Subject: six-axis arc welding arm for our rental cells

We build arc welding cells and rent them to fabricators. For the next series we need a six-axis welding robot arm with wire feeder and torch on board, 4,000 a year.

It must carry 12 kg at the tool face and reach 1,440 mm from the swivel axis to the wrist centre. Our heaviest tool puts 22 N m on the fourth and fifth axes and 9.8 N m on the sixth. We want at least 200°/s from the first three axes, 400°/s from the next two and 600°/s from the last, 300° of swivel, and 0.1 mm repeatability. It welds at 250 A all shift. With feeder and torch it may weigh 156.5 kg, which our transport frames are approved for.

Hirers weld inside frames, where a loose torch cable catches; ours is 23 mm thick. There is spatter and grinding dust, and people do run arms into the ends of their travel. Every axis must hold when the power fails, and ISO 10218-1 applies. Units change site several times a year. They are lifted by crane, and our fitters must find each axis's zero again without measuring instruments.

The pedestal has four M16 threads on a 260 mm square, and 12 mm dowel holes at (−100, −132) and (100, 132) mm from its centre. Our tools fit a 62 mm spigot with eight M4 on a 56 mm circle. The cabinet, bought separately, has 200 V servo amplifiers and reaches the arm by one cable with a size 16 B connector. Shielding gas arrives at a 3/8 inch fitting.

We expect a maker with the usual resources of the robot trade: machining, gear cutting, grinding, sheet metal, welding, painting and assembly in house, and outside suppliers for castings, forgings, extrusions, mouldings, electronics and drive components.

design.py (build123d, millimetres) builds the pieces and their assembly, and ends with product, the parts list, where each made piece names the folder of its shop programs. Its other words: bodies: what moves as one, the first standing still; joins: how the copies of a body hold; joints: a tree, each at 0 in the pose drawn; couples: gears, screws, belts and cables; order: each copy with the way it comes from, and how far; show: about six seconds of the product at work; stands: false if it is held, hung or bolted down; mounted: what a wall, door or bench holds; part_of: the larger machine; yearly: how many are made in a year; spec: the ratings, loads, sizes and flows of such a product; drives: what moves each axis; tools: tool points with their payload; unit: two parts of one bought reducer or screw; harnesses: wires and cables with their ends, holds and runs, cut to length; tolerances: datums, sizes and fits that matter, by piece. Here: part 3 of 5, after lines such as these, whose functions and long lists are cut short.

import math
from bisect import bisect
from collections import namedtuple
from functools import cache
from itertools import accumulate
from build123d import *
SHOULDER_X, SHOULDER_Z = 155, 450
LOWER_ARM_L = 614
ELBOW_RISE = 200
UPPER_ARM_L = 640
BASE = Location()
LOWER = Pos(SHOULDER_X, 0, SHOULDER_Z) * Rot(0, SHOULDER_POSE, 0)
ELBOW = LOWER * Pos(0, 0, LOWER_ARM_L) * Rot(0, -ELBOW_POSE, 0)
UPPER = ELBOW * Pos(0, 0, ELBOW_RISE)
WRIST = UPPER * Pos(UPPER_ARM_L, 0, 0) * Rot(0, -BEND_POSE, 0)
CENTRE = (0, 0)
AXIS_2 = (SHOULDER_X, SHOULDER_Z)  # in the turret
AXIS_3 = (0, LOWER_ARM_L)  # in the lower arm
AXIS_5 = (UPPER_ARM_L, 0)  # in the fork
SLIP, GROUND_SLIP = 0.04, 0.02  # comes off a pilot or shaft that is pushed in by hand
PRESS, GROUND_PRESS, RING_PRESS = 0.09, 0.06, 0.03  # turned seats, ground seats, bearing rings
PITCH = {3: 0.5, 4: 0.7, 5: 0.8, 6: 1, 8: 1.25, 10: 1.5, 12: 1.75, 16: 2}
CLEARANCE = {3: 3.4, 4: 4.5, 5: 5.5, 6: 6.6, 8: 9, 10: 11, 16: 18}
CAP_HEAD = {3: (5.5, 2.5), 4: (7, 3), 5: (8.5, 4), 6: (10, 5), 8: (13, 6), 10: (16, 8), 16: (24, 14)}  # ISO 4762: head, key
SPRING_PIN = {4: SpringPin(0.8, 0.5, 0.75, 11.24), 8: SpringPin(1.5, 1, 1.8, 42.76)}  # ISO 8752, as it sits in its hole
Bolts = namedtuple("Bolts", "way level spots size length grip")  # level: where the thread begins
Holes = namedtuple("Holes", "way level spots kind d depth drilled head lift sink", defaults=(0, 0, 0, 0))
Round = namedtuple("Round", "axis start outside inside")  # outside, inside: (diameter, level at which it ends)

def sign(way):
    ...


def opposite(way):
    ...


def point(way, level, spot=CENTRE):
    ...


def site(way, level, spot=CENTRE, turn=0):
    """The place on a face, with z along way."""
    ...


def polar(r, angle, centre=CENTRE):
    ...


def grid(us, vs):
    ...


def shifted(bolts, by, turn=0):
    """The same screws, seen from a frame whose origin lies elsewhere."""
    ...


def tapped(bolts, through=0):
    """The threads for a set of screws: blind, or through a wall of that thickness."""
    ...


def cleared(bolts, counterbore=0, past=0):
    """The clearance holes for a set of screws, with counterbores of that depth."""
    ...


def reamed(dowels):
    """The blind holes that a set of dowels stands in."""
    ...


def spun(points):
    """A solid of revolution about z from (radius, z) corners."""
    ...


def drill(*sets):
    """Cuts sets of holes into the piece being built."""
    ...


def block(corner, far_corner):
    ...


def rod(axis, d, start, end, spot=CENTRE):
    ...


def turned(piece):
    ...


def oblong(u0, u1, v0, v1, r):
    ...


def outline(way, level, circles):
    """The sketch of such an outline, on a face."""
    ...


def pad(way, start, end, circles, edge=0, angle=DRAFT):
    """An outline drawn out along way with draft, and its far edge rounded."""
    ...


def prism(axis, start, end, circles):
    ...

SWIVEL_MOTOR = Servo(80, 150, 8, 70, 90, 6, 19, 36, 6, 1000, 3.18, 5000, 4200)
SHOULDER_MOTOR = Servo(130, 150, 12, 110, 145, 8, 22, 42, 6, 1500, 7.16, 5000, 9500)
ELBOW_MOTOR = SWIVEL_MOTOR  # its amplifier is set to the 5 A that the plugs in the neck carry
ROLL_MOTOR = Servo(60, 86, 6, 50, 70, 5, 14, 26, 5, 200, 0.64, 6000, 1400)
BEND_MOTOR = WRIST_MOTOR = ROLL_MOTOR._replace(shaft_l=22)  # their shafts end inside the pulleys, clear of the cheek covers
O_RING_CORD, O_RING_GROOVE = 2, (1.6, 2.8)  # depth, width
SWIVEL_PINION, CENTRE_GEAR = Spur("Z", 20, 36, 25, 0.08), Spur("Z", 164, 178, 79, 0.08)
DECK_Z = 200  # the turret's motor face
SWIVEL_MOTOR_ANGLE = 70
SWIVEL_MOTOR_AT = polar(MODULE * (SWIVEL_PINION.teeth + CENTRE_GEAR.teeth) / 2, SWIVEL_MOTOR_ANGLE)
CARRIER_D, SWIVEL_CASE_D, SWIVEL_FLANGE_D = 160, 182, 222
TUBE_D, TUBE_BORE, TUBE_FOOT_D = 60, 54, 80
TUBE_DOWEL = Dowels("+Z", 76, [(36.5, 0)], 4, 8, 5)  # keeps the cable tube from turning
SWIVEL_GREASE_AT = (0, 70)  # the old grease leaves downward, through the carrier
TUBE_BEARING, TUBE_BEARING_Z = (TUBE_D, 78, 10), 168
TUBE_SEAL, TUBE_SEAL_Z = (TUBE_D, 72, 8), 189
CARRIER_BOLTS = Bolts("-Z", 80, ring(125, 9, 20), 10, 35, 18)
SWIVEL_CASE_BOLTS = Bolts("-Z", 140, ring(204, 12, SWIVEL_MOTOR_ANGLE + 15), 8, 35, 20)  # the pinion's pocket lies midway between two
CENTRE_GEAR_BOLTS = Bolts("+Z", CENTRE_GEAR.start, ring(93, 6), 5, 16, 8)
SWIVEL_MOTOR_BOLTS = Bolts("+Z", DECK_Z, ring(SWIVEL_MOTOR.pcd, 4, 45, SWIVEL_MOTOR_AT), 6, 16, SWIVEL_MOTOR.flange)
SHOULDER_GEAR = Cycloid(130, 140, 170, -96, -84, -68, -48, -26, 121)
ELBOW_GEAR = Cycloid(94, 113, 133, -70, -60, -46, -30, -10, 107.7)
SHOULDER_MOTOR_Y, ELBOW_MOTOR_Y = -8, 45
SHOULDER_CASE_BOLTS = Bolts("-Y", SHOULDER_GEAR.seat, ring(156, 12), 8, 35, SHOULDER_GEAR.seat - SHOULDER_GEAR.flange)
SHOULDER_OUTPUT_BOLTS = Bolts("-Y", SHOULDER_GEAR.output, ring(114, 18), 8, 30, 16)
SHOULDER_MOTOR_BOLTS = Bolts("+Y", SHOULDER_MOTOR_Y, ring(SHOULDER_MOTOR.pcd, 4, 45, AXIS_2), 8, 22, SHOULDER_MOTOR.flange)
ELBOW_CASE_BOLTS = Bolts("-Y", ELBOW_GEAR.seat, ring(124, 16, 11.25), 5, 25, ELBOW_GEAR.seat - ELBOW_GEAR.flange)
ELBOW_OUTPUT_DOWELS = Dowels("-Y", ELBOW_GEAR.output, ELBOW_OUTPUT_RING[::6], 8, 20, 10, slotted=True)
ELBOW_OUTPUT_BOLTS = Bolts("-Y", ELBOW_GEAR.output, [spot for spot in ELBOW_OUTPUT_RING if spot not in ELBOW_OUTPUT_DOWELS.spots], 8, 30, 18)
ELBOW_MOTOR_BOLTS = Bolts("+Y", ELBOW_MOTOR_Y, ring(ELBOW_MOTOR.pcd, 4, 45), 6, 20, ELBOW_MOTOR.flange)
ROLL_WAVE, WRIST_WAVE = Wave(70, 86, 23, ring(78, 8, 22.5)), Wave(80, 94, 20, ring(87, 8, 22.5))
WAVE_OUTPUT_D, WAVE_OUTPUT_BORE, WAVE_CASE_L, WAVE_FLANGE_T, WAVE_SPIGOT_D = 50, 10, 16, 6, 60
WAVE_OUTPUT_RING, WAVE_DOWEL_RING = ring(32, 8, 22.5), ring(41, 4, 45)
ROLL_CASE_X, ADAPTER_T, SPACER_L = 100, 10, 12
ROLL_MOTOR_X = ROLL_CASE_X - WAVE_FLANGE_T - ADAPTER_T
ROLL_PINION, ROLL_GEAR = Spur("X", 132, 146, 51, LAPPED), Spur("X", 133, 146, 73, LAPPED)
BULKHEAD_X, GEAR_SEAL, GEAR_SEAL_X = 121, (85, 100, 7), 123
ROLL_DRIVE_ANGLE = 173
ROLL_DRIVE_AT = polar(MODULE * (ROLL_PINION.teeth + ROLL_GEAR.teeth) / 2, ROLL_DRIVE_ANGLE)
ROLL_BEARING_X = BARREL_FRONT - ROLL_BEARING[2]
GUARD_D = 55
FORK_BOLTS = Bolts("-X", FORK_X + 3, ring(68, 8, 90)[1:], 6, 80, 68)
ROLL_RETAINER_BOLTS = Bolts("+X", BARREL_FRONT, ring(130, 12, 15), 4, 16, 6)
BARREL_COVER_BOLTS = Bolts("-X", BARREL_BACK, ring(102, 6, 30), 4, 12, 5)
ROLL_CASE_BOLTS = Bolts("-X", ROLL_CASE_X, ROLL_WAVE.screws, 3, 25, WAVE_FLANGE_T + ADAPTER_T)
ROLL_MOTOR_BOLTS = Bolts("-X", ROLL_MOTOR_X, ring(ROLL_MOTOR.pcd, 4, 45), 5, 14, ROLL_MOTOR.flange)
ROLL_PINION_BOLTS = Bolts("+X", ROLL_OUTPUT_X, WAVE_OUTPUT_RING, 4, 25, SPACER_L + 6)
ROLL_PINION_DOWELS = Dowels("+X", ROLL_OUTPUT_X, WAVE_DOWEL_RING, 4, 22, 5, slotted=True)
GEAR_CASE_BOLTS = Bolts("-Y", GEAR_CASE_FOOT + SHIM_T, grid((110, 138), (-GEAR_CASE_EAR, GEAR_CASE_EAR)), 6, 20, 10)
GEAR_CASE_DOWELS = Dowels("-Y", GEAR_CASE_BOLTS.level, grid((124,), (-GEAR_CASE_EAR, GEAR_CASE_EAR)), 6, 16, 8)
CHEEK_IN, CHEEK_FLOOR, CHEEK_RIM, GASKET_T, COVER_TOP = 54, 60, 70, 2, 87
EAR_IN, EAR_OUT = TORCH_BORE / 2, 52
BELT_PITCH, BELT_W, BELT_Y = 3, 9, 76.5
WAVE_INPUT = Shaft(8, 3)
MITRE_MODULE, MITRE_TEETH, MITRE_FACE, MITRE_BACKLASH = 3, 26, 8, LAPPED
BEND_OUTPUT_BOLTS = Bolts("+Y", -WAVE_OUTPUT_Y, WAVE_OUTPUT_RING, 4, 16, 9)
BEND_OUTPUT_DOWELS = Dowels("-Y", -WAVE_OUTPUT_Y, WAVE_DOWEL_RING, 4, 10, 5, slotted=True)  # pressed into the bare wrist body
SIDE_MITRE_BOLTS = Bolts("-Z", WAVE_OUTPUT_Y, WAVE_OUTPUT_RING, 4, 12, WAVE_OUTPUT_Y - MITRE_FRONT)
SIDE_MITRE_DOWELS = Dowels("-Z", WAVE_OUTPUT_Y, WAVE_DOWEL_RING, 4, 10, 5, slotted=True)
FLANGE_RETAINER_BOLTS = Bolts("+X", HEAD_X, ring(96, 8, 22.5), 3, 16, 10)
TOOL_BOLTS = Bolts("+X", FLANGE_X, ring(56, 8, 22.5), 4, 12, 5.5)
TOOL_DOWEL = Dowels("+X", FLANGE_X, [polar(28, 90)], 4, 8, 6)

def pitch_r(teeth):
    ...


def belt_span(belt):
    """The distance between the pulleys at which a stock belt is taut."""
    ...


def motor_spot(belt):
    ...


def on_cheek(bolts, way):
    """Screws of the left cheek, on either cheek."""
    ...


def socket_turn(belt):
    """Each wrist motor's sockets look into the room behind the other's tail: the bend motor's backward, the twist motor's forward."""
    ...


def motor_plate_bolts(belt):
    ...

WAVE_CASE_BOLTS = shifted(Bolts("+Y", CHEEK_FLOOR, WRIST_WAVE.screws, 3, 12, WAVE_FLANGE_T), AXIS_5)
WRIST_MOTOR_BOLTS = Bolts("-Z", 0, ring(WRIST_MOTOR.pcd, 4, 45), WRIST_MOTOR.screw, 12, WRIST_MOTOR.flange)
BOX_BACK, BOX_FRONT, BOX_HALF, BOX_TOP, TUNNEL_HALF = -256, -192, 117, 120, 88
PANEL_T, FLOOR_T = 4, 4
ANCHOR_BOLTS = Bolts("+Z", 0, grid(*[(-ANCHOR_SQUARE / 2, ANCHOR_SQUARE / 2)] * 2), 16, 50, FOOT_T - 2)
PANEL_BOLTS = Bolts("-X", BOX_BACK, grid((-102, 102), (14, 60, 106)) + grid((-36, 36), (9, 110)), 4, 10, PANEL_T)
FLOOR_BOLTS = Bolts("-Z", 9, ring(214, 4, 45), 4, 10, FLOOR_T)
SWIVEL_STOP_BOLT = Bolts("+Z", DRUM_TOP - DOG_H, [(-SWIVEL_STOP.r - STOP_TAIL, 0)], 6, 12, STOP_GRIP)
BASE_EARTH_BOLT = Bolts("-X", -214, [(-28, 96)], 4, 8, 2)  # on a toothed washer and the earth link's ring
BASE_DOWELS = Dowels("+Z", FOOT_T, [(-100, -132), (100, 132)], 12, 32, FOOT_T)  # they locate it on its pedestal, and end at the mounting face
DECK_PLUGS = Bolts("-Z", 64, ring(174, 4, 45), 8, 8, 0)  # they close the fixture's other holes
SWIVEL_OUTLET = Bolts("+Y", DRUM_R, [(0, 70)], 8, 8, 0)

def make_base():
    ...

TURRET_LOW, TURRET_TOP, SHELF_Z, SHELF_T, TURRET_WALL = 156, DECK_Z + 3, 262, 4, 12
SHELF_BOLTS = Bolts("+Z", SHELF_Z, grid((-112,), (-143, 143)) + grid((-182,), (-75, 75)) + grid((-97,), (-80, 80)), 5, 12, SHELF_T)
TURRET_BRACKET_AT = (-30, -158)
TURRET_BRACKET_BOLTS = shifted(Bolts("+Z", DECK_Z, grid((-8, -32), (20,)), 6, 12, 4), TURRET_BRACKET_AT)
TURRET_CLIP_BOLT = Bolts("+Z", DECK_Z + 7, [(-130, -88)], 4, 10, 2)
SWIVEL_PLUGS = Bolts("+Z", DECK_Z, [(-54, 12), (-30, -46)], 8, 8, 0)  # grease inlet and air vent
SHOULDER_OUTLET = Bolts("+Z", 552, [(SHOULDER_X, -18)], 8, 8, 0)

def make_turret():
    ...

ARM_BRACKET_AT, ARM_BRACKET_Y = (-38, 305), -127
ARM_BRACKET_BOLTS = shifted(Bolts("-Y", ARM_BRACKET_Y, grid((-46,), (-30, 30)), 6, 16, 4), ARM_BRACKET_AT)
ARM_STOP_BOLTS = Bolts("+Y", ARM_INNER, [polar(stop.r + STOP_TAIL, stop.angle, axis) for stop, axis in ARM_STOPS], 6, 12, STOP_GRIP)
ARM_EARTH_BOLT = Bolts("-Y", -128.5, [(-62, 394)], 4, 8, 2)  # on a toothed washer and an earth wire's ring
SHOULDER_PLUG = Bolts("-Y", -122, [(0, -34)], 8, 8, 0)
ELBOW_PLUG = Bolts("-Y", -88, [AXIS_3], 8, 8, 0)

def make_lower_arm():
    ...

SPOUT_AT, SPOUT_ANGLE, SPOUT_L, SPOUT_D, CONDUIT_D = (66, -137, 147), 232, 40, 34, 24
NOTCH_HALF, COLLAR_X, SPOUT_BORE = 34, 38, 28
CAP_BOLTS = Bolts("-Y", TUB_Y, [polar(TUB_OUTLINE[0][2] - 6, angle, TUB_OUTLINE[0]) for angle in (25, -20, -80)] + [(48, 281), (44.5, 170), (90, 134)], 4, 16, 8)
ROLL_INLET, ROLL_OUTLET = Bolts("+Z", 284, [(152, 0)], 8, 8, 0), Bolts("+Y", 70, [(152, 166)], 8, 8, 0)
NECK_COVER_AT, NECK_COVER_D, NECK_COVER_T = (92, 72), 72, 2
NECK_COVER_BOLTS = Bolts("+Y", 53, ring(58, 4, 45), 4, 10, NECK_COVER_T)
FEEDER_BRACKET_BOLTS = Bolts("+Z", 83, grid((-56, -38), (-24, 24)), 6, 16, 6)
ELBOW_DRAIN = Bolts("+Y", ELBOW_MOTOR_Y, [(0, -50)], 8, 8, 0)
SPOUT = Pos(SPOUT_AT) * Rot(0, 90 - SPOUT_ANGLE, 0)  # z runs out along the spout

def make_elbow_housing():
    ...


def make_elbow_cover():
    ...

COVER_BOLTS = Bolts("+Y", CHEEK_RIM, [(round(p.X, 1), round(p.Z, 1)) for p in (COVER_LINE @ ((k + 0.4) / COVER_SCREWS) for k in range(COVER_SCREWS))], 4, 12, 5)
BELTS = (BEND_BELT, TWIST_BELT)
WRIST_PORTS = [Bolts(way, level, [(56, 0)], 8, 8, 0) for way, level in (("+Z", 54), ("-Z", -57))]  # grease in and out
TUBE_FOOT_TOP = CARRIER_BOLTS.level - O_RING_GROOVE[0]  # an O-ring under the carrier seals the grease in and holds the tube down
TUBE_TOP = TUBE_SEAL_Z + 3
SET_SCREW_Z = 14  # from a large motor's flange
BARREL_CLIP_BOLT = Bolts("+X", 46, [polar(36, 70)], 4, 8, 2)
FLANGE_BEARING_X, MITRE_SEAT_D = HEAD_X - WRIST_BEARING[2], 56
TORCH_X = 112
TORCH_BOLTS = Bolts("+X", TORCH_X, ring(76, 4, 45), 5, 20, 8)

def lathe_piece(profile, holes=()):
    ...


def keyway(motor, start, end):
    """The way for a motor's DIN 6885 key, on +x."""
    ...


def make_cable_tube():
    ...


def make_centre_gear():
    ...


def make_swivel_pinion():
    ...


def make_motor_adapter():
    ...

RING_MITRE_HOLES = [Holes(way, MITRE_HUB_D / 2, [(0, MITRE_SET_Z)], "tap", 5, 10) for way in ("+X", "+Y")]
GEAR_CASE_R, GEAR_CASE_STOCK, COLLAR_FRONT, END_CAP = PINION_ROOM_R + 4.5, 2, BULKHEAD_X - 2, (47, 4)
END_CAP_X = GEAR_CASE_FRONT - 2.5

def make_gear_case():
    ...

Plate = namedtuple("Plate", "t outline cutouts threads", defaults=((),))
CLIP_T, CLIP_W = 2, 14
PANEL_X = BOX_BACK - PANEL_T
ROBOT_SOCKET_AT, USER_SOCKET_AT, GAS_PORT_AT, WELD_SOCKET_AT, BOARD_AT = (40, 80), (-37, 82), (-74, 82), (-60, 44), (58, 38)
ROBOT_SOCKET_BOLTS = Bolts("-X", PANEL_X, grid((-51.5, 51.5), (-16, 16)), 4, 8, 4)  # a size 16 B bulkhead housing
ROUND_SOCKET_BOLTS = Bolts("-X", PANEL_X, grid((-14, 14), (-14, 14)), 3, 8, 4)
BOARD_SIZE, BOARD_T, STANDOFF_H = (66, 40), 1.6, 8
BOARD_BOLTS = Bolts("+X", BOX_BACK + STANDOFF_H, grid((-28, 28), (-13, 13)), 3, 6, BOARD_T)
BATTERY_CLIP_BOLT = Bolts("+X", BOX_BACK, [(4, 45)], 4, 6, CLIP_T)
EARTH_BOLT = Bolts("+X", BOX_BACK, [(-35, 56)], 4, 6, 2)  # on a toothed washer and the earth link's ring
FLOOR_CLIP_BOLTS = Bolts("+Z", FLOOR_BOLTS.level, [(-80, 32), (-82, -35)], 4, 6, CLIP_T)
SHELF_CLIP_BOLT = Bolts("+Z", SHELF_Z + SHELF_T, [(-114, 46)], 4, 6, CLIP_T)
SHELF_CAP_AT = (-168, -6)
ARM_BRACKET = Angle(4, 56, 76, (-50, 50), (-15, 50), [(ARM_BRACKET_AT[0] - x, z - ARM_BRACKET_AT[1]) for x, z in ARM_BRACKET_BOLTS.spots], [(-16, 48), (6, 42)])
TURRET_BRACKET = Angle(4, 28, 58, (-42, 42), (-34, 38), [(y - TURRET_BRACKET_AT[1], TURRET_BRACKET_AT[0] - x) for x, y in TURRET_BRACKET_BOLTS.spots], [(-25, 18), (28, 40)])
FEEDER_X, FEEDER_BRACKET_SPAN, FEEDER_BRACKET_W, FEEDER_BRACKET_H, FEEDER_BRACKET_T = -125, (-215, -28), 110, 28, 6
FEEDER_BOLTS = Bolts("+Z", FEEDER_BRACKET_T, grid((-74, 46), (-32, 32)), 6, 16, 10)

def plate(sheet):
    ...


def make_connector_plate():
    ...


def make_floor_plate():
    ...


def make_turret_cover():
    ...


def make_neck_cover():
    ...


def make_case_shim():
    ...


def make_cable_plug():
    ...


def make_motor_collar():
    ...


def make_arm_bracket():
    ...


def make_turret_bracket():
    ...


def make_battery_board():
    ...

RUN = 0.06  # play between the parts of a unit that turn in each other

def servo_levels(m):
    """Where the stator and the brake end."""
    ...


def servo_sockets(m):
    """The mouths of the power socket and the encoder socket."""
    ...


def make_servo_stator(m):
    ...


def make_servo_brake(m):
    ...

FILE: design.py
def make_servo_encoder(m):
    _, brake = servo_levels(m)
    with BuildPart() as piece:
        add(pad("-Z", brake, -m.length, [(0, 0, 0.42 * m.frame)], 0.05 * m.frame))
        if m.frame >= 80:
            add(rod("X", 13, 0, servo_sockets(m)[1][0], servo_sockets(m)[1][1:]))
        add(rod("Z", 0.6 * m.frame, 4 - m.length, brake), mode=Mode.SUBTRACT)
    return piece.part


def key(m, start, end):
    return block((0, -m.key / 2, start), (m.shaft / 2 + 0.4 * m.key, m.key / 2, end))


def make_servo_rotor(m):
    """Shaft with its key, magnets, brake disc and code disc."""
    stator, brake = servo_levels(m)
    with BuildPart() as piece:
        add(turned(Round("Z", brake - 8, [(m.frame / 2, brake - 6), (m.shaft, stator - 10), (0.6 * m.frame, stator - 6), (m.shaft, stator + 4),
                                          (m.frame / 2, -m.flange - 4), (m.shaft, m.shaft_l)], [])))
        add(key(m, 8, m.shaft_l - 1))
    return piece.part


# ---------------------------------------------------------------- Bought: reducers, bearings and seals


def o_ring_groove(d, level, end):
    """Steps of a large spigot with an O-ring's groove."""
    return [(d - 2 * SLIP, level - O_RING_GROOVE[1] / 2), (d - 2 * O_RING_GROOVE[0], level + O_RING_GROOVE[1] / 2), (d - 2 * SLIP, end)]


def make_o_ring(seat_d):
    with BuildPart() as piece:
        Torus(seat_d / 2 - O_RING_GROOVE[0] + O_RING_CORD / 2, O_RING_CORD / 2)
    return piece.part

def bought_threads(*sets):
    """The tapped holes of a bought piece, for the product's list."""
    return [{"male": False, "d": h.d, "pitch": PITCH[h.d], "from": point(h.way, h.level, spot), "to": point(h.way, h.level - sign(h.way) * h.depth, spot)}
            for h in sets for spot in h.spots]


SWIVEL_O_RING_Z = 150


def make_swivel_case():
    return lathe_piece(Round("Z", 90, [(SWIVEL_CASE_D, SWIVEL_CASE_BOLTS.level - SWIVEL_CASE_BOLTS.grip), (SWIVEL_FLANGE_D, SWIVEL_CASE_BOLTS.level),
                                       *o_ring_groove(SWIVEL_CASE_D, SWIVEL_O_RING_Z, 160)],
                             [(CARRIER_D + RUN, 100 - RUN), (CARRIER_D + 10 + RUN, 144 + RUN), (CARRIER_D + RUN, 160)]), [cleared(SWIVEL_CASE_BOLTS)])


def make_swivel_carrier():
    return lathe_piece(Round("Z", CARRIER_BOLTS.level, [(CARRIER_D - SLIP, 100), (CARRIER_D + 10, 144), (CARRIER_D - SLIP, 150)],
                             [(TUBE_D + 2 + SLIP, 124 - RUN), (88 + RUN, 140 + RUN), (80 + RUN, 150)]),
                       [tapped(CARRIER_BOLTS), Holes("-Z", CARRIER_BOLTS.level, [SWIVEL_GREASE_AT], "drill", 6, 70)])


def make_swivel_input():
    return lathe_piece(Round("Z", 124, [(88, 140), (80, 152), (104, CENTRE_GEAR.start)], [(TUBE_D + 6, CENTRE_GEAR.start)]), [tapped(CENTRE_GEAR_BOLTS, 12)])


def make_cycloid_case(g, bolts):
    return lathe_piece(Round("Y", g.nose, [(g.case_d, g.flange), (g.flange_d, g.seat), *o_ring_groove(g.case_d, g.back - 8, g.back)],
                             [(g.output_d + RUN, g.flange + 2 - RUN), (g.output_d + 6 + RUN, g.seat - 2 + RUN), (g.output_d + RUN, g.back)]), [cleared(bolts)])


def make_cycloid_output(g, bolts, m, *dowels):
    return lathe_piece(Round("Y", g.output, [(g.output_d - SLIP, g.flange + 2), (g.output_d + 6, g.seat - 2), (g.output_d - SLIP, g.back - 1)],
                             [(m.shaft + 15, g.back - 1)]), [tapped(bolts), *map(reamed, dowels)])


def input_gear_thread(m):
    return Holes("+Y", m.shaft / 2 + 7, [(0, SET_SCREW_Z)], "tap", 5, 8)


def make_cycloid_input(m):
    """The input gear that comes with the reducer, as it sits on its motor."""
    with BuildPart() as piece:
        add(turned(Round("Z", 6, [(m.shaft + 14, m.shaft_l + 30), (m.shaft, m.shaft_l + 42)], [])))
        add([rod("Z", m.shaft, 0, m.shaft_l), keyway(m, 0, m.shaft_l)], mode=Mode.SUBTRACT)
        drill(input_gear_thread(m))
    return piece.part


def wave_output_threads(w):
    return Holes("+Z", w.output_l, WAVE_OUTPUT_RING, "tap", 4, 8.5)


def make_wave_case(w):
    """The roll unit is open toward its motor, and has a spigot there."""
    start, spigot, mouth = (-WAVE_FLANGE_T - 2.5, [(WAVE_SPIGOT_D - GROUND_SLIP, -WAVE_FLANGE_T)], 46) if w is ROLL_WAVE else (-WAVE_FLANGE_T, [], 22 + RUN)
    return lathe_piece(Round("Z", start, [*spigot, (w.flange_d, 0), (w.case_d - GROUND_SLIP, WAVE_CASE_L)],
                             [(mouth, 1 - RUN), (w.case_d - 12 + RUN, 12 + RUN), (WAVE_OUTPUT_D + RUN, WAVE_CASE_L)]),
                       [Holes("+Z", 0, w.screws, "drill", CLEARANCE[3], WAVE_FLANGE_T)])


def make_wave_output(w):
    return lathe_piece(Round("Z", 1, [(w.case_d - 12, 12), (WAVE_OUTPUT_D - GROUND_SLIP, w.output_l)], [(44 + RUN, 11 + RUN), (WAVE_OUTPUT_BORE, w.output_l)]),
                       [wave_output_threads(w), Holes("+Z", w.output_l, WAVE_DOWEL_RING, "ream", 4, 5.5)])


def make_wave_shaft():
    with BuildPart() as piece:
        add(turned(Round("Z", -23, [(WAVE_INPUT.shaft, -4), (22, 1), (44, 11)], [])))
        add(key(WAVE_INPUT, -22, -10))
    return piece.part


WAVE_HUB_THREADS = [Holes(way, sign(way) * 11, [(0, -WAVE_FLANGE_T)], "tap", 3, 5) for way in ("+Y", "-X")]


def make_wave_hub():
    with BuildPart() as piece:
        add(turned(Round("Z", -WAVE_FLANGE_T - 4, [(22, 1), (44, 11)], [(ROLL_MOTOR.shaft, 11)])))
        add(keyway(ROLL_MOTOR, -WAVE_FLANGE_T - 4, 11), mode=Mode.SUBTRACT)
        drill(*WAVE_HUB_THREADS)
    return piece.part


def make_bearing_ring(size, inner):
    d, outside, w = size
    middle, gap = (d + outside) / 4, (outside - d) / 14
    with BuildPart() as piece:
        if inner:
            add(spun([(d / 2, 0), (middle - gap, 0), (middle - gap, 0.3 * w), (middle + 2 * gap, 0.3 * w),
                      (middle + 2 * gap, 0.7 * w), (middle - gap, 0.7 * w), (middle - gap, w), (d / 2, w)]))
        else:
            add(rod("Z", outside, 0, w))
            add([rod("Z", 2 * (middle + gap), 0, w), rod("Z", 2 * (middle + 2 * gap) + RUN, 0.3 * w - RUN / 2, 0.7 * w + RUN / 2)], mode=Mode.SUBTRACT)
    return piece.part


def make_shaft_seal(d, outside, w):
    r, h = d / 2, (outside - d) / 2
    with BuildPart() as seal:
        add(spun([(r + a * h, b * w) for a, b in [(0.93, 0), (1, 0.1), (1, 0.9), (0.93, 1), (0.72, 1), (0.72, 0.28), (0.3, 0.28),
                                                  (0.3, 0.95), (0.2, 0.95), (0, 0.72), (0.16, 0.28), (0.18, 0)]]))
    return seal.part


# ---------------------------------------------------------------- Bought: belts and pulleys, HTD 3M

PULLEY_HUB_L, PULLEY_FLANGE_T, PULLEY_FACE = 6, 1.2, 10.3
PULLEY_MIDDLE = PULLEY_HUB_L + PULLEY_FLANGE_T + PULLEY_FACE / 2
PULLEY_HUB_WALL, PULLEY_SCREW_Z = 4, 3.5 - PULLEY_MIDDLE
BELT_LAND, BELT_BACK, BELT_TOOTH = 0.38, 0.8, 1.1


def pulley_thread(on):
    return Holes("+Y", on.shaft / 2 + PULLEY_HUB_WALL, [(0, PULLEY_SCREW_Z)], "tap", 3, PULLEY_HUB_WALL + 1)


def make_pulley(teeth, on):
    """The middle of the belt lies on z = 0, and a groove on +x."""
    r = pitch_r(teeth) - BELT_LAND
    with BuildPart() as pulley:
        with BuildSketch():
            Circle(r)
            with PolarLocations(r, teeth):
                Polygon((0.2, -1.15), (0.2, 1.15), (-1.25, 0.55), (-1.25, -0.55), align=None, mode=Mode.SUBTRACT)
        extrude(amount=PULLEY_FACE / 2, both=True)
        add([rod("Z", 2 * r + 4, side * PULLEY_FACE / 2, side * (PULLEY_FACE / 2 + PULLEY_FLANGE_T)) for side in (-1, 1)])
        add(rod("Z", on.shaft + 2 * PULLEY_HUB_WALL, -PULLEY_MIDDLE, -PULLEY_FACE / 2))
        add([rod("Z", on.shaft, -20, 20), keyway(on, -20, 20)], mode=Mode.SUBTRACT)
        drill(pulley_thread(on))
    return pulley.part


def belt_geometry(belt):
    """Pitch radii, the slant of the runs and their length."""
    r1, r2 = pitch_r(belt.driver), pitch_r(belt.driven)
    slant = math.asin((r1 - r2) / belt_span(belt))
    return r1, r2, slant, belt_span(belt) * math.cos(slant)


def belt_point(belt, s, h):
    """The point s along the loop, clockwise from the top of the motor's pulley, and h outside the pitch line."""
    (r1, r2, a, run), span = belt_geometry(belt), belt_span(belt)
    s %= belt.teeth * BELT_PITCH
    if s < run:
        return (r1 + h) * math.sin(a) + s * math.cos(a), (r1 + h) * math.cos(a) - s * math.sin(a)
    if (s := s - run) < r2 * (math.pi - 2 * a):
        return polar(r2 + h, 90 - math.degrees(a + s / r2), (span, 0))
    if (s := s - r2 * (math.pi - 2 * a)) < run:
        return span + (r2 + h) * math.sin(a) - s * math.cos(a), -(r2 + h) * math.cos(a) - s * math.sin(a)
    return polar(r1 + h, math.degrees(a - (s - run) / r1) - 90)


def make_belt(belt):
    r1, r2, _, _ = belt_geometry(belt)
    tooth = [(-0.9, 0), (-0.4, BELT_TOOTH), (0.4, BELT_TOOTH), (0.9, 0)]
    inside = [belt_point(belt, k * BELT_PITCH + u, -BELT_LAND - depth) for k in range(belt.teeth) for u, depth in tooth]
    with BuildPart() as piece:
        back = outline("+Z", -BELT_W / 2, [(0, 0, r1 + BELT_BACK), (belt_span(belt), 0, r2 + BELT_BACK)]).outer_wire()
        extrude(Face(back, [Wire.make_polygon([(x, y, -BELT_W / 2) for x, y in inside])]), BELT_W, (0, 0, 1))
    return piece.part


# ---------------------------------------------------------------- Bought: fasteners, clips and sockets


def hexagon(across_flats, start, end):
    with BuildPart() as piece:
        with BuildSketch(Plane.XY.offset(start)):
            RegularPolygon(across_flats / 2, 6, major_radius=False)
        extrude(amount=end - start)
    return piece.part


@cache
def make_screw(size, length):
    head, socket = CAP_HEAD[size]
    tip = min(0.12 * size, 0.6)
    with BuildPart() as screw:
        add(spun([(0, -length), (size / 2 - tip, -length), (size / 2, tip - length), (size / 2, 0), (head / 2, 0),
                  (head / 2, 0.9 * size), (head / 2 - 0.1 * size, size), (0, size)]))
        add(hexagon(socket, 0.45 * size, size), mode=Mode.SUBTRACT)
    return screw.part


@cache
def make_set_screw(size, length):
    with BuildPart() as screw:
        add(spun([(0, -length), (0.38 * size, -length), (size / 2, 0.12 * size - length), (size / 2, 0), (0, 0)]))
        add(hexagon(size / 2, -0.4 * length, 0), mode=Mode.SUBTRACT)
    return screw.part


@cache
def make_grease_plug():
    with BuildPart() as plug:
        add(turned(Round("Z", -8, [(8, 0), (12, 3)], [])))
        add(hexagon(4, -1, 3), mode=Mode.SUBTRACT)
    return plug.part


@cache
def make_anchor_bolt():
    with BuildPart() as bolt:  # with its captive washer; the shank ends at the mounting face
        add([Pos(0, 0, 3) * make_screw(ANCHOR_BOLTS.size, ANCHOR_BOLTS.grip + 3), rod("Z", 30, 0, 3)])
    return bolt.part


@cache
def make_dowel(d, length):
    return lathe_piece(Round("Z", 0, [(d, length)], []))


@cache
def make_spring_pin(d, length):
    wall, slot, taper, _ = SPRING_PIN[d]
    bore, nose = d / 2 - wall, d / 2 - wall / 2
    with BuildPart() as spring_pin:
        add(spun([(bore, 0), (nose, 0), (d / 2, taper), (d / 2, length - taper), (nose, length), (bore, length)]))
        add(block((0, -slot / 2, 0), (d, slot / 2, length)), mode=Mode.SUBTRACT)
    return spring_pin.part


def make_end_cap():
    with BuildPart() as cap:
        add(turned(Round("X", -END_CAP[1], [(END_CAP[0], 0)], [])))
        add(rod("X", END_CAP[0] - 4, -END_CAP[1], -1.5), mode=Mode.SUBTRACT)
    return cap.part


@cache
def make_tube_bush():
    with BuildPart() as bush:
        add([rod("Z", TUBE_BORE + 0.1, -10, 0), rod("Z", TUBE_D - 1, 0, 2.5)])
        Hole(TUBE_BORE / 2 - 1.5)
        fillet(bush.edges().filter_by(GeomType.CIRCLE).group_by(SortBy.RADIUS)[0].sort_by(Axis.Z)[-1], 3)
    return bush.part


def clip_centre(d):
    """Where the cable lies in a P-clip whose screw stands on the origin."""
    return d / 2 + 9, 0, d / 2 + CLIP_T


@cache
def make_clip(d):
    x, _, z = clip_centre(d)
    with BuildPart() as clip:
        add([rod("Y", d + 2 * CLIP_T, -CLIP_W / 2, CLIP_W / 2, (x, z)), block((-6, -CLIP_W / 2, 0), (x - 1, CLIP_W / 2, CLIP_T))])
        add([rod("Y", d, -CLIP_W, CLIP_W, (x, z)), rod("Z", CLEARANCE[4], 0, CLIP_T)], mode=Mode.SUBTRACT)
    return clip.part


WRIST_BUNDLE_D, CLAMP_T = 9.5, 1.2
CLAMP_EYE = Pos(0, (GUARD_D + WRIST_BUNDLE_D) / 2 + CLAMP_T + 0.1, 0) * Rot(0, -25, 0)


def make_tube_clamp():
    with BuildPart() as clamp:
        add([rod("X", GUARD_D + 2 * CLAMP_T, -4, 4), CLAMP_EYE * rod("Z", WRIST_BUNDLE_D + 2 * CLAMP_T, -4, 4)])
        add(rod("Z", 7, -8, 8, (0, -GUARD_D / 2 - 3.6)))  # the worm screw
        add([rod("X", GUARD_D, -4, 4), CLAMP_EYE * rod("Z", WRIST_BUNDLE_D, -4, 4)], mode=Mode.SUBTRACT)
    return clamp.part


def make_tie_mount():
    with BuildPart() as mount:
        add([block((-5, -5, 0), (15, 5, 2)), block((6, -5, 0), (15, 5, 6))])
        add([block((8, -6, 2), (13, 6, 4)), rod("Z", CLEARANCE[4], 0, 2)], mode=Mode.SUBTRACT)
    return mount.part


def make_grommet():
    return lathe_piece(Round("Z", -2, [(21, 0), (16, NECK_COVER_T), (21, NECK_COVER_T + 2)], [(7.5, NECK_COVER_T + 2)]))


def make_spout_bush():
    return lathe_piece(Round("Z", SPOUT_L - 14, [(SPOUT_BORE + 0.4, SPOUT_L), (SPOUT_BORE + 3, SPOUT_L + 2)], [(CONDUIT_D, SPOUT_L + 2)]))


def make_washer(d, outside, t):
    return plate(Plate(t, [(0, 0, outside / 2)], [[(0, 0, d / 2)]]))


def make_blanking_cap():
    with BuildPart() as cap:
        add(turned(Round("Z", -SHELF_T - 3, [(25.2, -SHELF_T), (24, 0), (28, 24)], [])))
        add(rod("Z", 20, -10, 20), mode=Mode.SUBTRACT)
    return cap.part


@cache
def make_standoff():
    with BuildPart() as standoff:
        add([hexagon(5.5, 0, STANDOFF_H), rod("Z", 3, -PANEL_T, 0)])
        add(rod("Z", 3, 2, STANDOFF_H), mode=Mode.SUBTRACT)
    return standoff.part


BATTERY_D, BATTERY_L = 17, 50.5


def make_battery():
    return lathe_piece(Round("Y", -BATTERY_L / 2, [(BATTERY_D, BATTERY_L / 2)], []))


# Sockets sit on x = 0 of the connector plate and look toward -x.
SOCKET_BACK = 16


def make_robot_socket():
    with BuildPart() as socket:
        add(prism("X", -ROBOT_SOCKET_BOLTS.grip, 0, oblong(-56.5, 56.5, -21.5, 21.5, 4)))
        add(pad("-X", 0, -29, oblong(-46.5, 46.5, -21, 21, 5), 1))
        add(prism("X", -30, -12, oblong(-42, 42, -17, 17, 3)), mode=Mode.SUBTRACT)
        add(prism("X", 0, SOCKET_BACK, oblong(-42, 42, -17.2, 17.2, 3)))
        add([rod("Z", 6, side * 19, side * 26, (-18, y)) for side in (-1, 1) for y in (-20, 20)])  # latch pins
        drill(cleared(ROBOT_SOCKET_BOLTS._replace(level=0)))
    return socket.part


def make_round_socket(mouth_d):
    with BuildPart() as socket:
        add(prism("X", -ROUND_SOCKET_BOLTS.grip, 0, oblong(-18, 18, -18, 18, 4)))
        add(turned(Round("X", -22, [(27, -1), (24, SOCKET_BACK)], [])))
        add(rod("X", mouth_d, -22, -6), mode=Mode.SUBTRACT)
        drill(cleared(ROUND_SOCKET_BOLTS._replace(level=0)))
    return socket.part


def make_gas_port():
    with BuildPart() as port:
        add([hexagon(22, -16, 0), rod("Z", 16, 0, SOCKET_BACK + 4)])
        Hole(4)
    return port.part


def make_gas_port_nut():
    with BuildPart() as nut:
        add(hexagon(24, 0, 8))
        Hole(8)
    return nut.part


# ---------------------------------------------------------------- Bought: wire feeder, standing on z = 0 with the wire along x

WIRE_Z = ELBOW_RISE - FEEDER_BRACKET_BOLTS.level - FEEDER_BRACKET_T
FEEDER_BACK, FEEDER_OUTLET = -84, 96
FEEDER_INLETS = {"control": (-20, WIRE_Z - 4), "gas": (0, WIRE_Z - 26), "current": (20, WIRE_Z - 4)}
FEED_ROLLS, FEED_ROLL_D, FEED_AXLE_D = grid((-30, 30), (WIRE_Z - 16, WIRE_Z + 16)), 31, 10
FEEDER_PLATE_BOLTS = Bolts("-Y", 30, grid((-21, 21), (65,)), 6, 35, 22)
KNOB_THREAD = Holes("+Z", WIRE_Z + 14, [(FEEDER_BACK + 10, -14)], "tap", 6, 14)


def make_feeder_frame():
    with BuildPart() as frame:
        add(prism("Z", 0, FEEDER_BOLTS.grip, oblong(-86, 55, -42, 42, 6)))
        add(pad("+Z", FEEDER_BOLTS.grip, 34, oblong(-64, 26, -36, 36, 8)))
        add(prism("Z", 34, 44, oblong(-92, 60, -24, 24, 5)))
        add([pad("+Y", 30, 70, [(0, 86, 38)], 6), pad("+Y", 60, 128, [(0, 86, 31)], 5, 0), block((-20, 16, 38), (20, 44, 56)) - block((-20, 0, 44), (20, 30, 60))])
        drill(cleared(FEEDER_BOLTS._replace(level=0)), tapped(FEEDER_PLATE_BOLTS))
    return frame.part


def make_feeder_plate():
    with BuildPart() as piece:
        add(prism("Y", 8, 30, oblong(-64, 28, 44, WIRE_Z, 6)))
        add(prism("Y", 8, 24, oblong(-66, 60, 62, WIRE_Z + 36, 16)))
        add(prism("X", FEEDER_BACK, -60, oblong(-24, 24, WIRE_Z - 38, WIRE_Z + 14, 6)))
        add([rod("X", 20, FEEDER_BACK - 8, FEEDER_BACK + 3, spot) for spot in FEEDER_INLETS.values()])
        add(rod("X", 12, FEEDER_BACK - 14, FEEDER_BACK, (0, WIRE_Z)) - rod("X", 7, FEEDER_BACK - 14, FEEDER_BACK, (0, WIRE_Z)))  # takes the cell's wire conduit
        add(prism("X", 50, 62, oblong(-13, 20, WIRE_Z - 20, WIRE_Z + 20, 5)))
        add(rod("X", 25, 60, FEEDER_OUTLET, (0, WIRE_Z)))
        add(block((-8, -8, WIRE_Z - 7), (8, 10, WIRE_Z + 7)))
        drill(cleared(FEEDER_PLATE_BOLTS), KNOB_THREAD, Holes("-Y", 8, FEED_ROLLS, "ream", FEED_AXLE_D, 13))
    return piece.part


def make_feeder_rolls():
    """Four geared rolls, their driving gear and the pressure arms."""
    with BuildPart() as rolls:
        with BuildSketch(Plane.XZ.offset(-8)):
            with Locations(*FEED_ROLLS, (0, WIRE_Z - 32)):
                Circle(FEED_ROLL_D / 2 + 1)
                with PolarLocations(FEED_ROLL_D / 2 + 1, 12):
                    Rectangle(4, 4)
        extrude(amount=6)
        for spot in [*FEED_ROLLS, (0, WIRE_Z - 32)]:
            add([rod("Y", FEED_ROLL_D, -14, 2, spot), rod("Y", 14, -24, -14, spot)])
        add([rod("Y", FEED_AXLE_D + RING_PRESS, 8, 20, spot) for spot in FEED_ROLLS])
        add([prism("Y", -20, -14, [(side * 12, WIRE_Z + 30, 6), (side * 30, WIRE_Z + 18, 11), (side * 54, WIRE_Z + 28, 6)][::side]) for side in (-1, 1)])
    return rolls.part


def make_feeder_knob():
    return lathe_piece(Round("Z", -10, [(KNOB_THREAD.d, 0), (9, 22), (14, 30), (20, 60)], []))


# ---------------------------------------------------------------- Bought: air-cooled MIG torch, along the flange's axis

NECK_START, NECK_STRAIGHT, NECK_BEND_R, NECK_ANGLE, NECK_D = 263, 18, 70, 32, 15
NOZZLE = Pos(NECK_START + NECK_STRAIGHT, 0, -NECK_BEND_R) * Rot(0, NECK_ANGLE, 0) * Pos(28, 0, NECK_BEND_R)


def make_torch_flange():
    return lathe_piece(Round("X", TORCH_X - 8, [(26, TORCH_X - 3), (44 - SLIP, TORCH_X), (90, TORCH_X + TORCH_BOLTS.grip), (62, 126)], []), [cleared(TORCH_BOLTS)])


def make_torch_body():
    return lathe_piece(Round("X", 126, [(40, 150), (46, 170), (38, 226), (44, 252), (34, NECK_START)], []))


def make_torch_clamp():
    half = 22
    with BuildPart() as clamp:
        add(prism("X", 172, 224, oblong(-half, half, -33, 24, 5)))
        add([block((134, -half, -33), (224, half, -22)), prism("Y", -half, half, oblong(134, 176, -46, -28, 3))])
        add([rod("X", 38, 172, 224), rod("X", 47, 134, 172)], mode=Mode.SUBTRACT)
        for way in ("+Y", "-Y"):
            drill(Holes(way, sign(way) * half, grid((190, 212), (-24, 14)) + grid((146, 165), (-38,)), "drill", 7, 3))
    return clamp.part


def make_torch_neck():
    with BuildPart() as neck:
        with BuildLine(Plane.XZ):
            straight = Line((NECK_START, 0), (NECK_START + NECK_STRAIGHT, 0))
            bend = TangentArc(straight @ 1, polar(NECK_BEND_R, 90 - NECK_ANGLE, (NECK_START + NECK_STRAIGHT, -NECK_BEND_R)), tangent=(1, 0))
            Line(bend @ 1, (NOZZLE.position.X, NOZZLE.position.Z))
        with BuildSketch(Plane.YZ.offset(NECK_START)):
            Circle(NECK_D / 2)
            Circle(2.5, mode=Mode.SUBTRACT)
        sweep()
    return neck.part


def make_torch_tip():
    return lathe_piece(Round("X", 0, [(17, 12), (12, 40), (6, 78)], [(2, 78)]))


def make_torch_nozzle():
    return lathe_piece(Round("X", 12, [(17, 60), (15, 80)], [(12, 80)]))


# ---------------------------------------------------------------- Places


def meshing_turn(direction, gear, pinion):
    """How far a pinion that stands in that direction from its gear is turned, to mesh with it."""
    return direction + 180 + (180 + direction * gear.teeth) / pinion.teeth


def at(place, *p):
    return [round(v, 3) for v in (place * Pos(*p)).position]


def toward(place, *way):
    return [round(v, 6) for v in ((place * Pos(*way)).position - place.position).normalized()]


def belt_place(belt):
    x, z = motor_spot(belt)
    return UPPER * site(belt.way, sign(belt.way) * BELT_Y, (x, z), sign(belt.way) * math.degrees(math.atan2(z, UPPER_ARM_L - x)))


def pulley_places(belt):
    """The motor's pulley and the reducer's, each with its grooves under the belt's teeth."""
    _, r2, slant, run = belt_geometry(belt)
    return (belt_place(belt) * Rot(0, 0, 90 - math.degrees(slant)),
            belt_place(belt) * Pos(belt_span(belt), 0, 0) * Rot(0, 0, 90 - math.degrees(slant - run / r2) % (360 / belt.driven)))


ROLL_DRIVE = UPPER * Pos(0, *ROLL_DRIVE_AT)
ROLL_PINION_PLACE = ROLL_DRIVE * Rot(meshing_turn(ROLL_DRIVE_ANGLE, ROLL_GEAR, ROLL_PINION), 0, 0)
MOTORS = {
    1: site("-Z", DECK_Z, SWIVEL_MOTOR_AT, 180),
    2: site("-Y", SHOULDER_MOTOR_Y, AXIS_2, 180),
    3: ELBOW * site("-Y", ELBOW_MOTOR_Y, CENTRE, 90),
    4: ROLL_DRIVE * site("+X", ROLL_MOTOR_X, CENTRE, -90),
    **{k: UPPER * site(b.way, sign(b.way) * CHEEK_FLOOR, motor_spot(b), socket_turn(b)) for k, b in enumerate(BELTS, 5)},
}
SERVOS = dict(enumerate((SWIVEL_MOTOR, SHOULDER_MOTOR, ELBOW_MOTOR, ROLL_MOTOR, BEND_MOTOR, WRIST_MOTOR), 1))
SWIVEL_ROTOR = site("-Z", DECK_Z, SWIVEL_MOTOR_AT, -meshing_turn(SWIVEL_MOTOR_ANGLE, CENTRE_GEAR, SWIVEL_PINION))
PULLEYS = [place for b in BELTS for place in pulley_places(b)]
WRIST_ROTORS = [place * Pos(0, 0, CHEEK_FLOOR - BELT_Y) for place in PULLEYS[::2]]
WAVE_SHAFTS = [place * Pos(0, 0, CHEEK_FLOOR - BELT_Y) * Rot(180, 0, 0) for place in PULLEYS[1::2]]
WAVE_CASES = [ROLL_DRIVE * site("+X", ROLL_CASE_X), *[UPPER * site(opposite(b.way), sign(b.way) * CHEEK_FLOOR, AXIS_5) for b in BELTS]]
WAVE_OUTPUTS = [ROLL_PINION_PLACE * site("+X", ROLL_CASE_X), *[WRIST * site(opposite(b.way), sign(b.way) * CHEEK_FLOOR) for b in BELTS]]
WAVE_HUB_PLACE = WAVE_CASES[0] * Rot(0, 0, -90)
SIDE_MITRE_PLACE, RING_MITRE_PLACE = WRIST * site("+Y", 0), WRIST * site("+X", 0, CENTRE, 180 / MITRE_TEETH)
TUBE_BEARING_PLACE = Pos(0, 0, TUBE_BEARING_Z)
ROLL_BEARING_PLACE = UPPER * site("+X", ROLL_BEARING_X)
EAR_BEARING_PLACE, FLANGE_BEARING_PLACE = WRIST * site("-Y", EAR_OUT), WRIST * site("+X", FLANGE_BEARING_X)
ARM_BRACKET_PLACE = LOWER * site("-Y", ARM_BRACKET_Y, ARM_BRACKET_AT, 180)
TURRET_BRACKET_PLACE = site("+Z", DECK_Z, TURRET_BRACKET_AT, 90)
NECK_COVER_PLACE = ELBOW * site("+Y", NECK_COVER_BOLTS.level, NECK_COVER_AT)
FEEDER_BRACKET_PLACE = ELBOW * Pos(0, 0, FEEDER_BRACKET_BOLTS.level)
FEEDER = FEEDER_BRACKET_PLACE * Pos(FEEDER_X, 0, FEEDER_BRACKET_T)
BOARD_PLACE = site("+X", BOARD_BOLTS.level, BOARD_AT)
TIE_MOUNT_PLACE = UPPER * site("+X", BARREL_CLIP_BOLT.level, BARREL_CLIP_BOLT.spots[0], 160)
TUBE_CLAMP_X, TUBE_CLAMP_ANGLE = 108, 145
TUBE_CLAMP_PLACE = UPPER * Pos(TUBE_CLAMP_X, 0, 0) * Rot(TUBE_CLAMP_ANGLE, 0, 0)

ARM_CLIP_BOLTS = Bolts("+X", ARM_BRACKET.t, ARM_BRACKET.threads, 4, 6, CLIP_T)
INNER_CLIP_BOLT = Bolts("+X", TURRET_BRACKET.t, TURRET_BRACKET.threads[:1], 4, 6, CLIP_T)
OUTER_CLIP_BOLT = Bolts("-X", 0, TURRET_BRACKET.threads[1:], 4, 6, CLIP_T)


def under(bolts, turn, k=0):
    """The place of a clip under its screw."""
    return site(bolts.way, bolts.level, bolts.spots[k], turn)


SMALL_CLIPS = [under(FLOOR_CLIP_BOLTS, -90), under(SHELF_CLIP_BOLT, -90), under(BATTERY_CLIP_BOLT, 180)]
BATTERY_PLACE = SMALL_CLIPS[2] * Pos(clip_centre(BATTERY_D))
CONDUIT_CLIPS = [TURRET_BRACKET_PLACE * under(INNER_CLIP_BOLT, 90), TURRET_BRACKET_PLACE * under(OUTER_CLIP_BOLT, 90),
                 ARM_BRACKET_PLACE * under(ARM_CLIP_BOLTS, -90), ARM_BRACKET_PLACE * under(ARM_CLIP_BOLTS, 90, 1),
                 under(FLOOR_CLIP_BOLTS, 90, 1), under(TURRET_CLIP_BOLT, 145)]

# Every set of cap screws: the body that it moves with, its frame and its pattern
SCREWS = {
    "carrier": ("base", BASE, CARRIER_BOLTS),
    "floor": ("base", BASE, FLOOR_BOLTS),
    "floor clips": ("base", BASE, FLOOR_CLIP_BOLTS),
    "panel": ("base", BASE, PANEL_BOLTS),
    "robot socket": ("base", BASE, shifted(ROBOT_SOCKET_BOLTS, ROBOT_SOCKET_AT)),
    "user socket": ("base", BASE, shifted(ROUND_SOCKET_BOLTS, USER_SOCKET_AT)),
    "weld socket": ("base", BASE, shifted(ROUND_SOCKET_BOLTS, WELD_SOCKET_AT)),
    "board": ("base", BASE, shifted(BOARD_BOLTS, BOARD_AT)),
    "battery clip": ("base", BASE, BATTERY_CLIP_BOLT),
    "earth": ("base", BASE, EARTH_BOLT),
    "base earth": ("base", BASE, BASE_EARTH_BOLT),
    "swivel stop": ("base", BASE, SWIVEL_STOP_BOLT),
    "centre gear": ("centre gear", BASE, CENTRE_GEAR_BOLTS),
    "swivel case": ("turret", BASE, SWIVEL_CASE_BOLTS),
    "motor 1": ("turret", BASE, SWIVEL_MOTOR_BOLTS),
    "motor 2": ("turret", BASE, SHOULDER_MOTOR_BOLTS),
    "shoulder case": ("turret", BASE, shifted(SHOULDER_CASE_BOLTS, AXIS_2)),
    "turret cover": ("turret", BASE, SHELF_BOLTS),
    "cover clip": ("turret", BASE, SHELF_CLIP_BOLT),
    "turret clip": ("turret", BASE, TURRET_CLIP_BOLT),
    "turret bracket": ("turret", BASE, TURRET_BRACKET_BOLTS),
    "inner clip": ("turret", TURRET_BRACKET_PLACE, INNER_CLIP_BOLT),
    "outer clip": ("turret", TURRET_BRACKET_PLACE, OUTER_CLIP_BOLT),
    "shoulder output": ("lower arm", LOWER, SHOULDER_OUTPUT_BOLTS),
    "elbow output": ("lower arm", LOWER, shifted(ELBOW_OUTPUT_BOLTS, AXIS_3)),
    "arm stops": ("lower arm", LOWER, ARM_STOP_BOLTS),
    "arm earth": ("lower arm", LOWER, ARM_EARTH_BOLT),
    "arm bracket": ("lower arm", LOWER, ARM_BRACKET_BOLTS),
    "arm clips": ("lower arm", ARM_BRACKET_PLACE, ARM_CLIP_BOLTS),
    "elbow case": ("elbow", ELBOW, ELBOW_CASE_BOLTS),
    "motor 3": ("elbow", ELBOW, ELBOW_MOTOR_BOLTS),
    "neck cover": ("elbow", ELBOW, shifted(NECK_COVER_BOLTS, NECK_COVER_AT)),
    "roll retainer": ("elbow", UPPER, ROLL_RETAINER_BOLTS),

    "barrel cover": ("elbow", UPPER, BARREL_COVER_BOLTS),
    "tie mount": ("elbow", UPPER, BARREL_CLIP_BOLT),
    "roll case": ("elbow", ROLL_DRIVE, ROLL_CASE_BOLTS),
    "motor 4": ("elbow", ROLL_DRIVE, ROLL_MOTOR_BOLTS),
    "gear case": ("elbow", ROLL_DRIVE, GEAR_CASE_BOLTS),
    "elbow cover": ("elbow", ELBOW, CAP_BOLTS),
    "feeder bracket": ("elbow", ELBOW, FEEDER_BRACKET_BOLTS),
    "feeder": ("elbow", FEEDER_BRACKET_PLACE, shifted(FEEDER_BOLTS, (FEEDER_X, 0))),
    "feeder plate": ("elbow", FEEDER, FEEDER_PLATE_BOLTS),
    "roll pinion": ("roll pinion", ROLL_PINION_PLACE, ROLL_PINION_BOLTS),
    "fork": ("upper arm", UPPER, FORK_BOLTS),
    **{f"{name} {k}": ("upper arm", UPPER, on_cheek(bolts, b.way)) for k, b in enumerate(BELTS, 5) for name, bolts in (
        ("wave case", WAVE_CASE_BOLTS), ("motor plate", motor_plate_bolts(b)), ("cheek cover", COVER_BOLTS))},
    **{f"motor {k}": ("upper arm", MOTORS[k], WRIST_MOTOR_BOLTS) for k in (5, 6)},
    "bend output": ("wrist", WRIST, BEND_OUTPUT_BOLTS),
    "side mitre": ("twist gear", SIDE_MITRE_PLACE, SIDE_MITRE_BOLTS),
    "flange retainer": ("wrist", WRIST, FLANGE_RETAINER_BOLTS),
    "torch mount": ("flange", WRIST, TOOL_BOLTS),
    "torch": ("flange", WRIST, TORCH_BOLTS),
}


def screws_of(size, length):
    """(set, place) of each screw of one size."""
    return [(label, frame * site(b.way, b.level + sign(b.way) * b.grip, spot))
            for label, (_, frame, b) in SCREWS.items() if (b.size, b.length) == (size, length) for spot in b.spots]


def screws(size, length):
    return [place * make_screw(size, length) for _, place in screws_of(size, length)]


def screw_names(label):
    b = SCREWS[label][2]
    return [f"Screw M{b.size}x{b.length}-{k}" for k, (name, _) in enumerate(screws_of(b.size, b.length), 1) if name == label]


# Every set of dowels and spring pins: its body, frame and pattern, and the pieces that grip it
DOWELS = {
    "foot": ("base", BASE, BASE_DOWELS, ["Base"]),
    "tube": ("base", BASE, TUBE_DOWEL, ["Base"]),
    "elbow output": ("lower arm", LOWER, shifted(ELBOW_OUTPUT_DOWELS, AXIS_3), ["Elbow reducer output", "Lower arm"]),
    "gear case": ("elbow", ROLL_DRIVE, GEAR_CASE_DOWELS, ["Elbow housing"]),
    "roll pinion": ("roll pinion", ROLL_PINION_PLACE, ROLL_PINION_DOWELS, ["Strain wave output", "Pinion spacer", "Roll pinion"]),
    "bend output": ("wrist", WRIST, BEND_OUTPUT_DOWELS, ["Bend reducer output", "Wrist body"]),
    "side mitre": ("twist gear", SIDE_MITRE_PLACE, SIDE_MITRE_DOWELS, ["Twist reducer output", "Side mitre gear"]),
    "tool": ("flange", WRIST, TOOL_DOWEL, ["Flange"]),
}


def dowels_of(d, length):
    """(set, place) of each dowel of one size."""
    return [(label, frame * site(p.way, p.level - sign(p.way) * p.sunk, spot))
            for label, (_, frame, p, _) in DOWELS.items() if (p.d, p.length) == (d, length) for spot in p.spots]


def dowels(d, length):
    return [place * make_dowel(d, length) for _, place in dowels_of(d, length)]


def spring_pins(d, length):
    return [place * make_spring_pin(d, length) for _, place in dowels_of(d, length)]


def dowel_name(p):
    return f"{'Spring pin' if p.slotted else 'Dowel'} {p.d}x{p.length}"


def dowel_names(label):
    p = DOWELS[label][2]
    return [f"{dowel_name(p)}-{k}" for k, (name, _) in enumerate(dowels_of(p.d, p.length), 1) if name == label]


def set_screw_place(rotor, m):
    return rotor * site("+Y", m.shaft / 2 + 6, (0, SET_SCREW_Z))


SET_SCREWS = [set_screw_place(SWIVEL_ROTOR, SWIVEL_MOTOR), set_screw_place(MOTORS[2], SHOULDER_MOTOR), set_screw_place(MOTORS[3], ELBOW_MOTOR),
              *[RING_MITRE_PLACE * site(h.way, MITRE_SEAT_D / 2 + 6, h.spots[0]) for h in RING_MITRE_HOLES]]
PULLEY_SCREWS = [place * under(pulley_thread(on), 0) for place, on in zip(PULLEYS, (BEND_MOTOR, WAVE_INPUT, WRIST_MOTOR, WAVE_INPUT))]
HUB_SCREWS = [WAVE_HUB_PLACE * under(thread, 0) for thread in WAVE_HUB_THREADS]
GREASE_PLUGS = [under(SWIVEL_PLUGS, 0), under(SWIVEL_PLUGS, 0, 1), LOWER * under(SHOULDER_PLUG, 0), LOWER * under(ELBOW_PLUG, 0), ELBOW * under(ELBOW_DRAIN, 0),
                under(SHOULDER_OUTLET, 0), ELBOW * under(ROLL_INLET, 0), ELBOW * under(ROLL_OUTLET, 0)]
FLUSH_PLUGS = [*[under(DECK_PLUGS, 0, k) for k in range(4)], under(SWIVEL_OUTLET, 0), *[WRIST * under(plug, 0) for plug in WRIST_PORTS]]
EARTH_POINTS = [under(EARTH_BOLT, -90), under(BASE_EARTH_BOLT, 0), LOWER * under(ARM_EARTH_BOLT, -90)]

if __name__ == "__main__":
    assembly = Compound(children=[
        BASE * make_base(),  # Base-1
        Pos(0, 0, FLOOR_BOLTS.level - FLOOR_T) * make_floor_plate(),  # Floor plate-1
        site("+X", PANEL_X) * make_connector_plate(),  # Connector plate-1
        Pos(PANEL_X, *ROBOT_SOCKET_AT) * make_robot_socket(),  # Robot socket-1
        Pos(PANEL_X, *USER_SOCKET_AT) * make_round_socket(22),  # User socket-1
        Pos(PANEL_X, *WELD_SOCKET_AT) * make_round_socket(13),  # Weld socket-1
        site("+X", PANEL_X, GAS_PORT_AT) * make_gas_port(),  # Gas port-1
        site("+X", BOX_BACK, GAS_PORT_AT) * make_gas_port_nut(),  # Gas port nut-1
        *[site("+X", BOX_BACK, spot) * make_standoff() for spot in shifted(BOARD_BOLTS, BOARD_AT).spots],  # Standoff
        BOARD_PLACE * make_battery_board(),  # Battery board-1
        BATTERY_PLACE * make_battery(),  # Battery-1
        *[place * make_washer(4.3, 8, 1) for place in EARTH_POINTS],  # Earth washer
        BASE * make_cable_tube(),  # Cable tube-1
        *[place * make_tube_bush() for place in (site("-Z", cleared(CARRIER_BOLTS).level), site("+Z", TUBE_TOP))],  # Tube bush
        Pos(0, 0, TUBE_TOP + 4) * make_cable_plug(),  # Cable plug-1
        Pos(0, 0, TUBE_FOOT_TOP + O_RING_GROOVE[0] / 2) * make_o_ring(TUBE_D + 2 + 2 * O_RING_GROOVE[0]),  # Tube O-ring-1
        BASE * make_swivel_carrier(),  # Swivel reducer carrier-1
        BASE * make_swivel_case(),  # Swivel reducer case-1
        BASE * make_swivel_input(),  # Swivel reducer input-1
        Pos(0, 0, SWIVEL_O_RING_Z) * make_o_ring(SWIVEL_CASE_D),  # Swivel O-ring-1
        BASE * make_centre_gear(),  # Centre gear-1
        TUBE_BEARING_PLACE * make_bearing_ring(TUBE_BEARING, True),  # Tube bearing inner ring-1
        TUBE_BEARING_PLACE * make_bearing_ring(TUBE_BEARING, False),  # Tube bearing outer ring-1
        site("-Z", TUBE_SEAL_Z) * make_shaft_seal(*TUBE_SEAL),  # Tube seal-1
        BASE * make_turret(),  # Turret-1
        Pos(0, 0, SHELF_Z) * make_turret_cover(),  # Turret cover-1
        Pos(*SHELF_CAP_AT, SHELF_Z + SHELF_T) * make_blanking_cap(),  # Blanking cap-1
        TURRET_BRACKET_PLACE * make_turret_bracket(),  # Turret bracket-1
        MOTORS[1] * make_servo_stator(SWIVEL_MOTOR),  # Swivel motor stator-1
        MOTORS[1] * make_servo_brake(SWIVEL_MOTOR),  # Swivel motor brake-1
        MOTORS[1] * make_servo_encoder(SWIVEL_MOTOR),  # Swivel motor encoder-1
        SWIVEL_ROTOR * make_servo_rotor(SWIVEL_MOTOR),  # Swivel motor rotor-1
        MOTORS[2] * make_servo_stator(SHOULDER_MOTOR),  # Shoulder motor stator-1
        MOTORS[2] * make_servo_brake(SHOULDER_MOTOR),  # Shoulder motor brake-1
        MOTORS[2] * make_servo_encoder(SHOULDER_MOTOR),  # Shoulder motor encoder-1
        MOTORS[2] * make_servo_rotor(SHOULDER_MOTOR),  # Shoulder motor rotor-1
        MOTORS[3] * make_servo_stator(ELBOW_MOTOR),  # Elbow motor stator-1
        MOTORS[3] * make_servo_brake(ELBOW_MOTOR),  # Elbow motor brake-1
        MOTORS[3] * make_servo_encoder(ELBOW_MOTOR),  # Elbow motor encoder-1
        MOTORS[3] * make_servo_rotor(ELBOW_MOTOR),  # Elbow motor rotor-1
        MOTORS[4] * make_servo_stator(ROLL_MOTOR),  # Roll motor stator-1
        MOTORS[4] * make_servo_brake(ROLL_MOTOR),  # Roll motor brake-1
        MOTORS[4] * make_servo_encoder(ROLL_MOTOR),  # Roll motor encoder-1
        MOTORS[4] * make_servo_rotor(ROLL_MOTOR),  # Roll motor rotor-1
        MOTORS[5] * make_servo_stator(BEND_MOTOR),  # Bend motor stator-1
        MOTORS[5] * make_servo_brake(BEND_MOTOR),  # Bend motor brake-1
        MOTORS[5] * make_servo_encoder(BEND_MOTOR),  # Bend motor encoder-1
        WRIST_ROTORS[0] * make_servo_rotor(BEND_MOTOR),  # Bend motor rotor-1
        MOTORS[6] * make_servo_stator(WRIST_MOTOR),  # Wrist motor stator-1
        MOTORS[6] * make_servo_brake(WRIST_MOTOR),  # Wrist motor brake-1
        MOTORS[6] * make_servo_encoder(WRIST_MOTOR),  # Wrist motor encoder-1
        WRIST_ROTORS[1] * make_servo_rotor(WRIST_MOTOR),  # Wrist motor rotor-1
        SWIVEL_ROTOR * make_swivel_pinion(),  # Swivel pinion-1
        Pos(SHOULDER_X, 0, SHOULDER_Z) * make_cycloid_case(SHOULDER_GEAR, SHOULDER_CASE_BOLTS),  # Shoulder reducer case-1
        LOWER * make_cycloid_output(SHOULDER_GEAR, SHOULDER_OUTPUT_BOLTS, SHOULDER_MOTOR),  # Shoulder reducer output-1
        MOTORS[2] * make_cycloid_input(SHOULDER_MOTOR),  # Shoulder reducer input-1
        LOWER * site("+Y", SHOULDER_GEAR.back - 8) * make_o_ring(SHOULDER_GEAR.case_d),  # Shoulder O-ring-1
        LOWER * make_lower_arm(),  # Lower arm-1
        ARM_BRACKET_PLACE * make_arm_bracket(),  # Arm bracket-1
        ELBOW * make_cycloid_case(ELBOW_GEAR, ELBOW_CASE_BOLTS),  # Elbow reducer case-1
        LOWER * Pos(0, 0, LOWER_ARM_L) * make_cycloid_output(ELBOW_GEAR, ELBOW_OUTPUT_BOLTS, ELBOW_MOTOR, ELBOW_OUTPUT_DOWELS),  # Elbow reducer output-1
        MOTORS[3] * make_cycloid_input(ELBOW_MOTOR),  # Elbow reducer input-1
        ELBOW * site("+Y", ELBOW_GEAR.back - 8) * make_o_ring(ELBOW_GEAR.case_d),  # Elbow O-ring-1
        ELBOW * make_elbow_housing(),  # Elbow housing-1
        ELBOW * make_elbow_cover(),  # Elbow cover-1
        ELBOW * SPOUT * make_spout_bush(),  # Spout bush-1
        ROLL_DRIVE * site("+X", COLLAR_X) * make_motor_collar(),  # Motor collar-1
        NECK_COVER_PLACE * make_neck_cover(),  # Neck cover-1
        NECK_COVER_PLACE * make_grommet(),  # Grommet-1
        ROLL_DRIVE * make_gear_case(),  # Gear case-1
        ROLL_DRIVE * site("-Y", GEAR_CASE_BOLTS.level) * make_case_shim(),  # Case shim-1
        ROLL_DRIVE * Pos(END_CAP_X, 0, 0) * make_end_cap(),  # End cap-1
        UPPER * site("+X", GEAR_SEAL_X) * make_shaft_seal(*GEAR_SEAL),  # Gear seal-1
        ROLL_DRIVE * make_motor_adapter(),  # Motor adapter-1
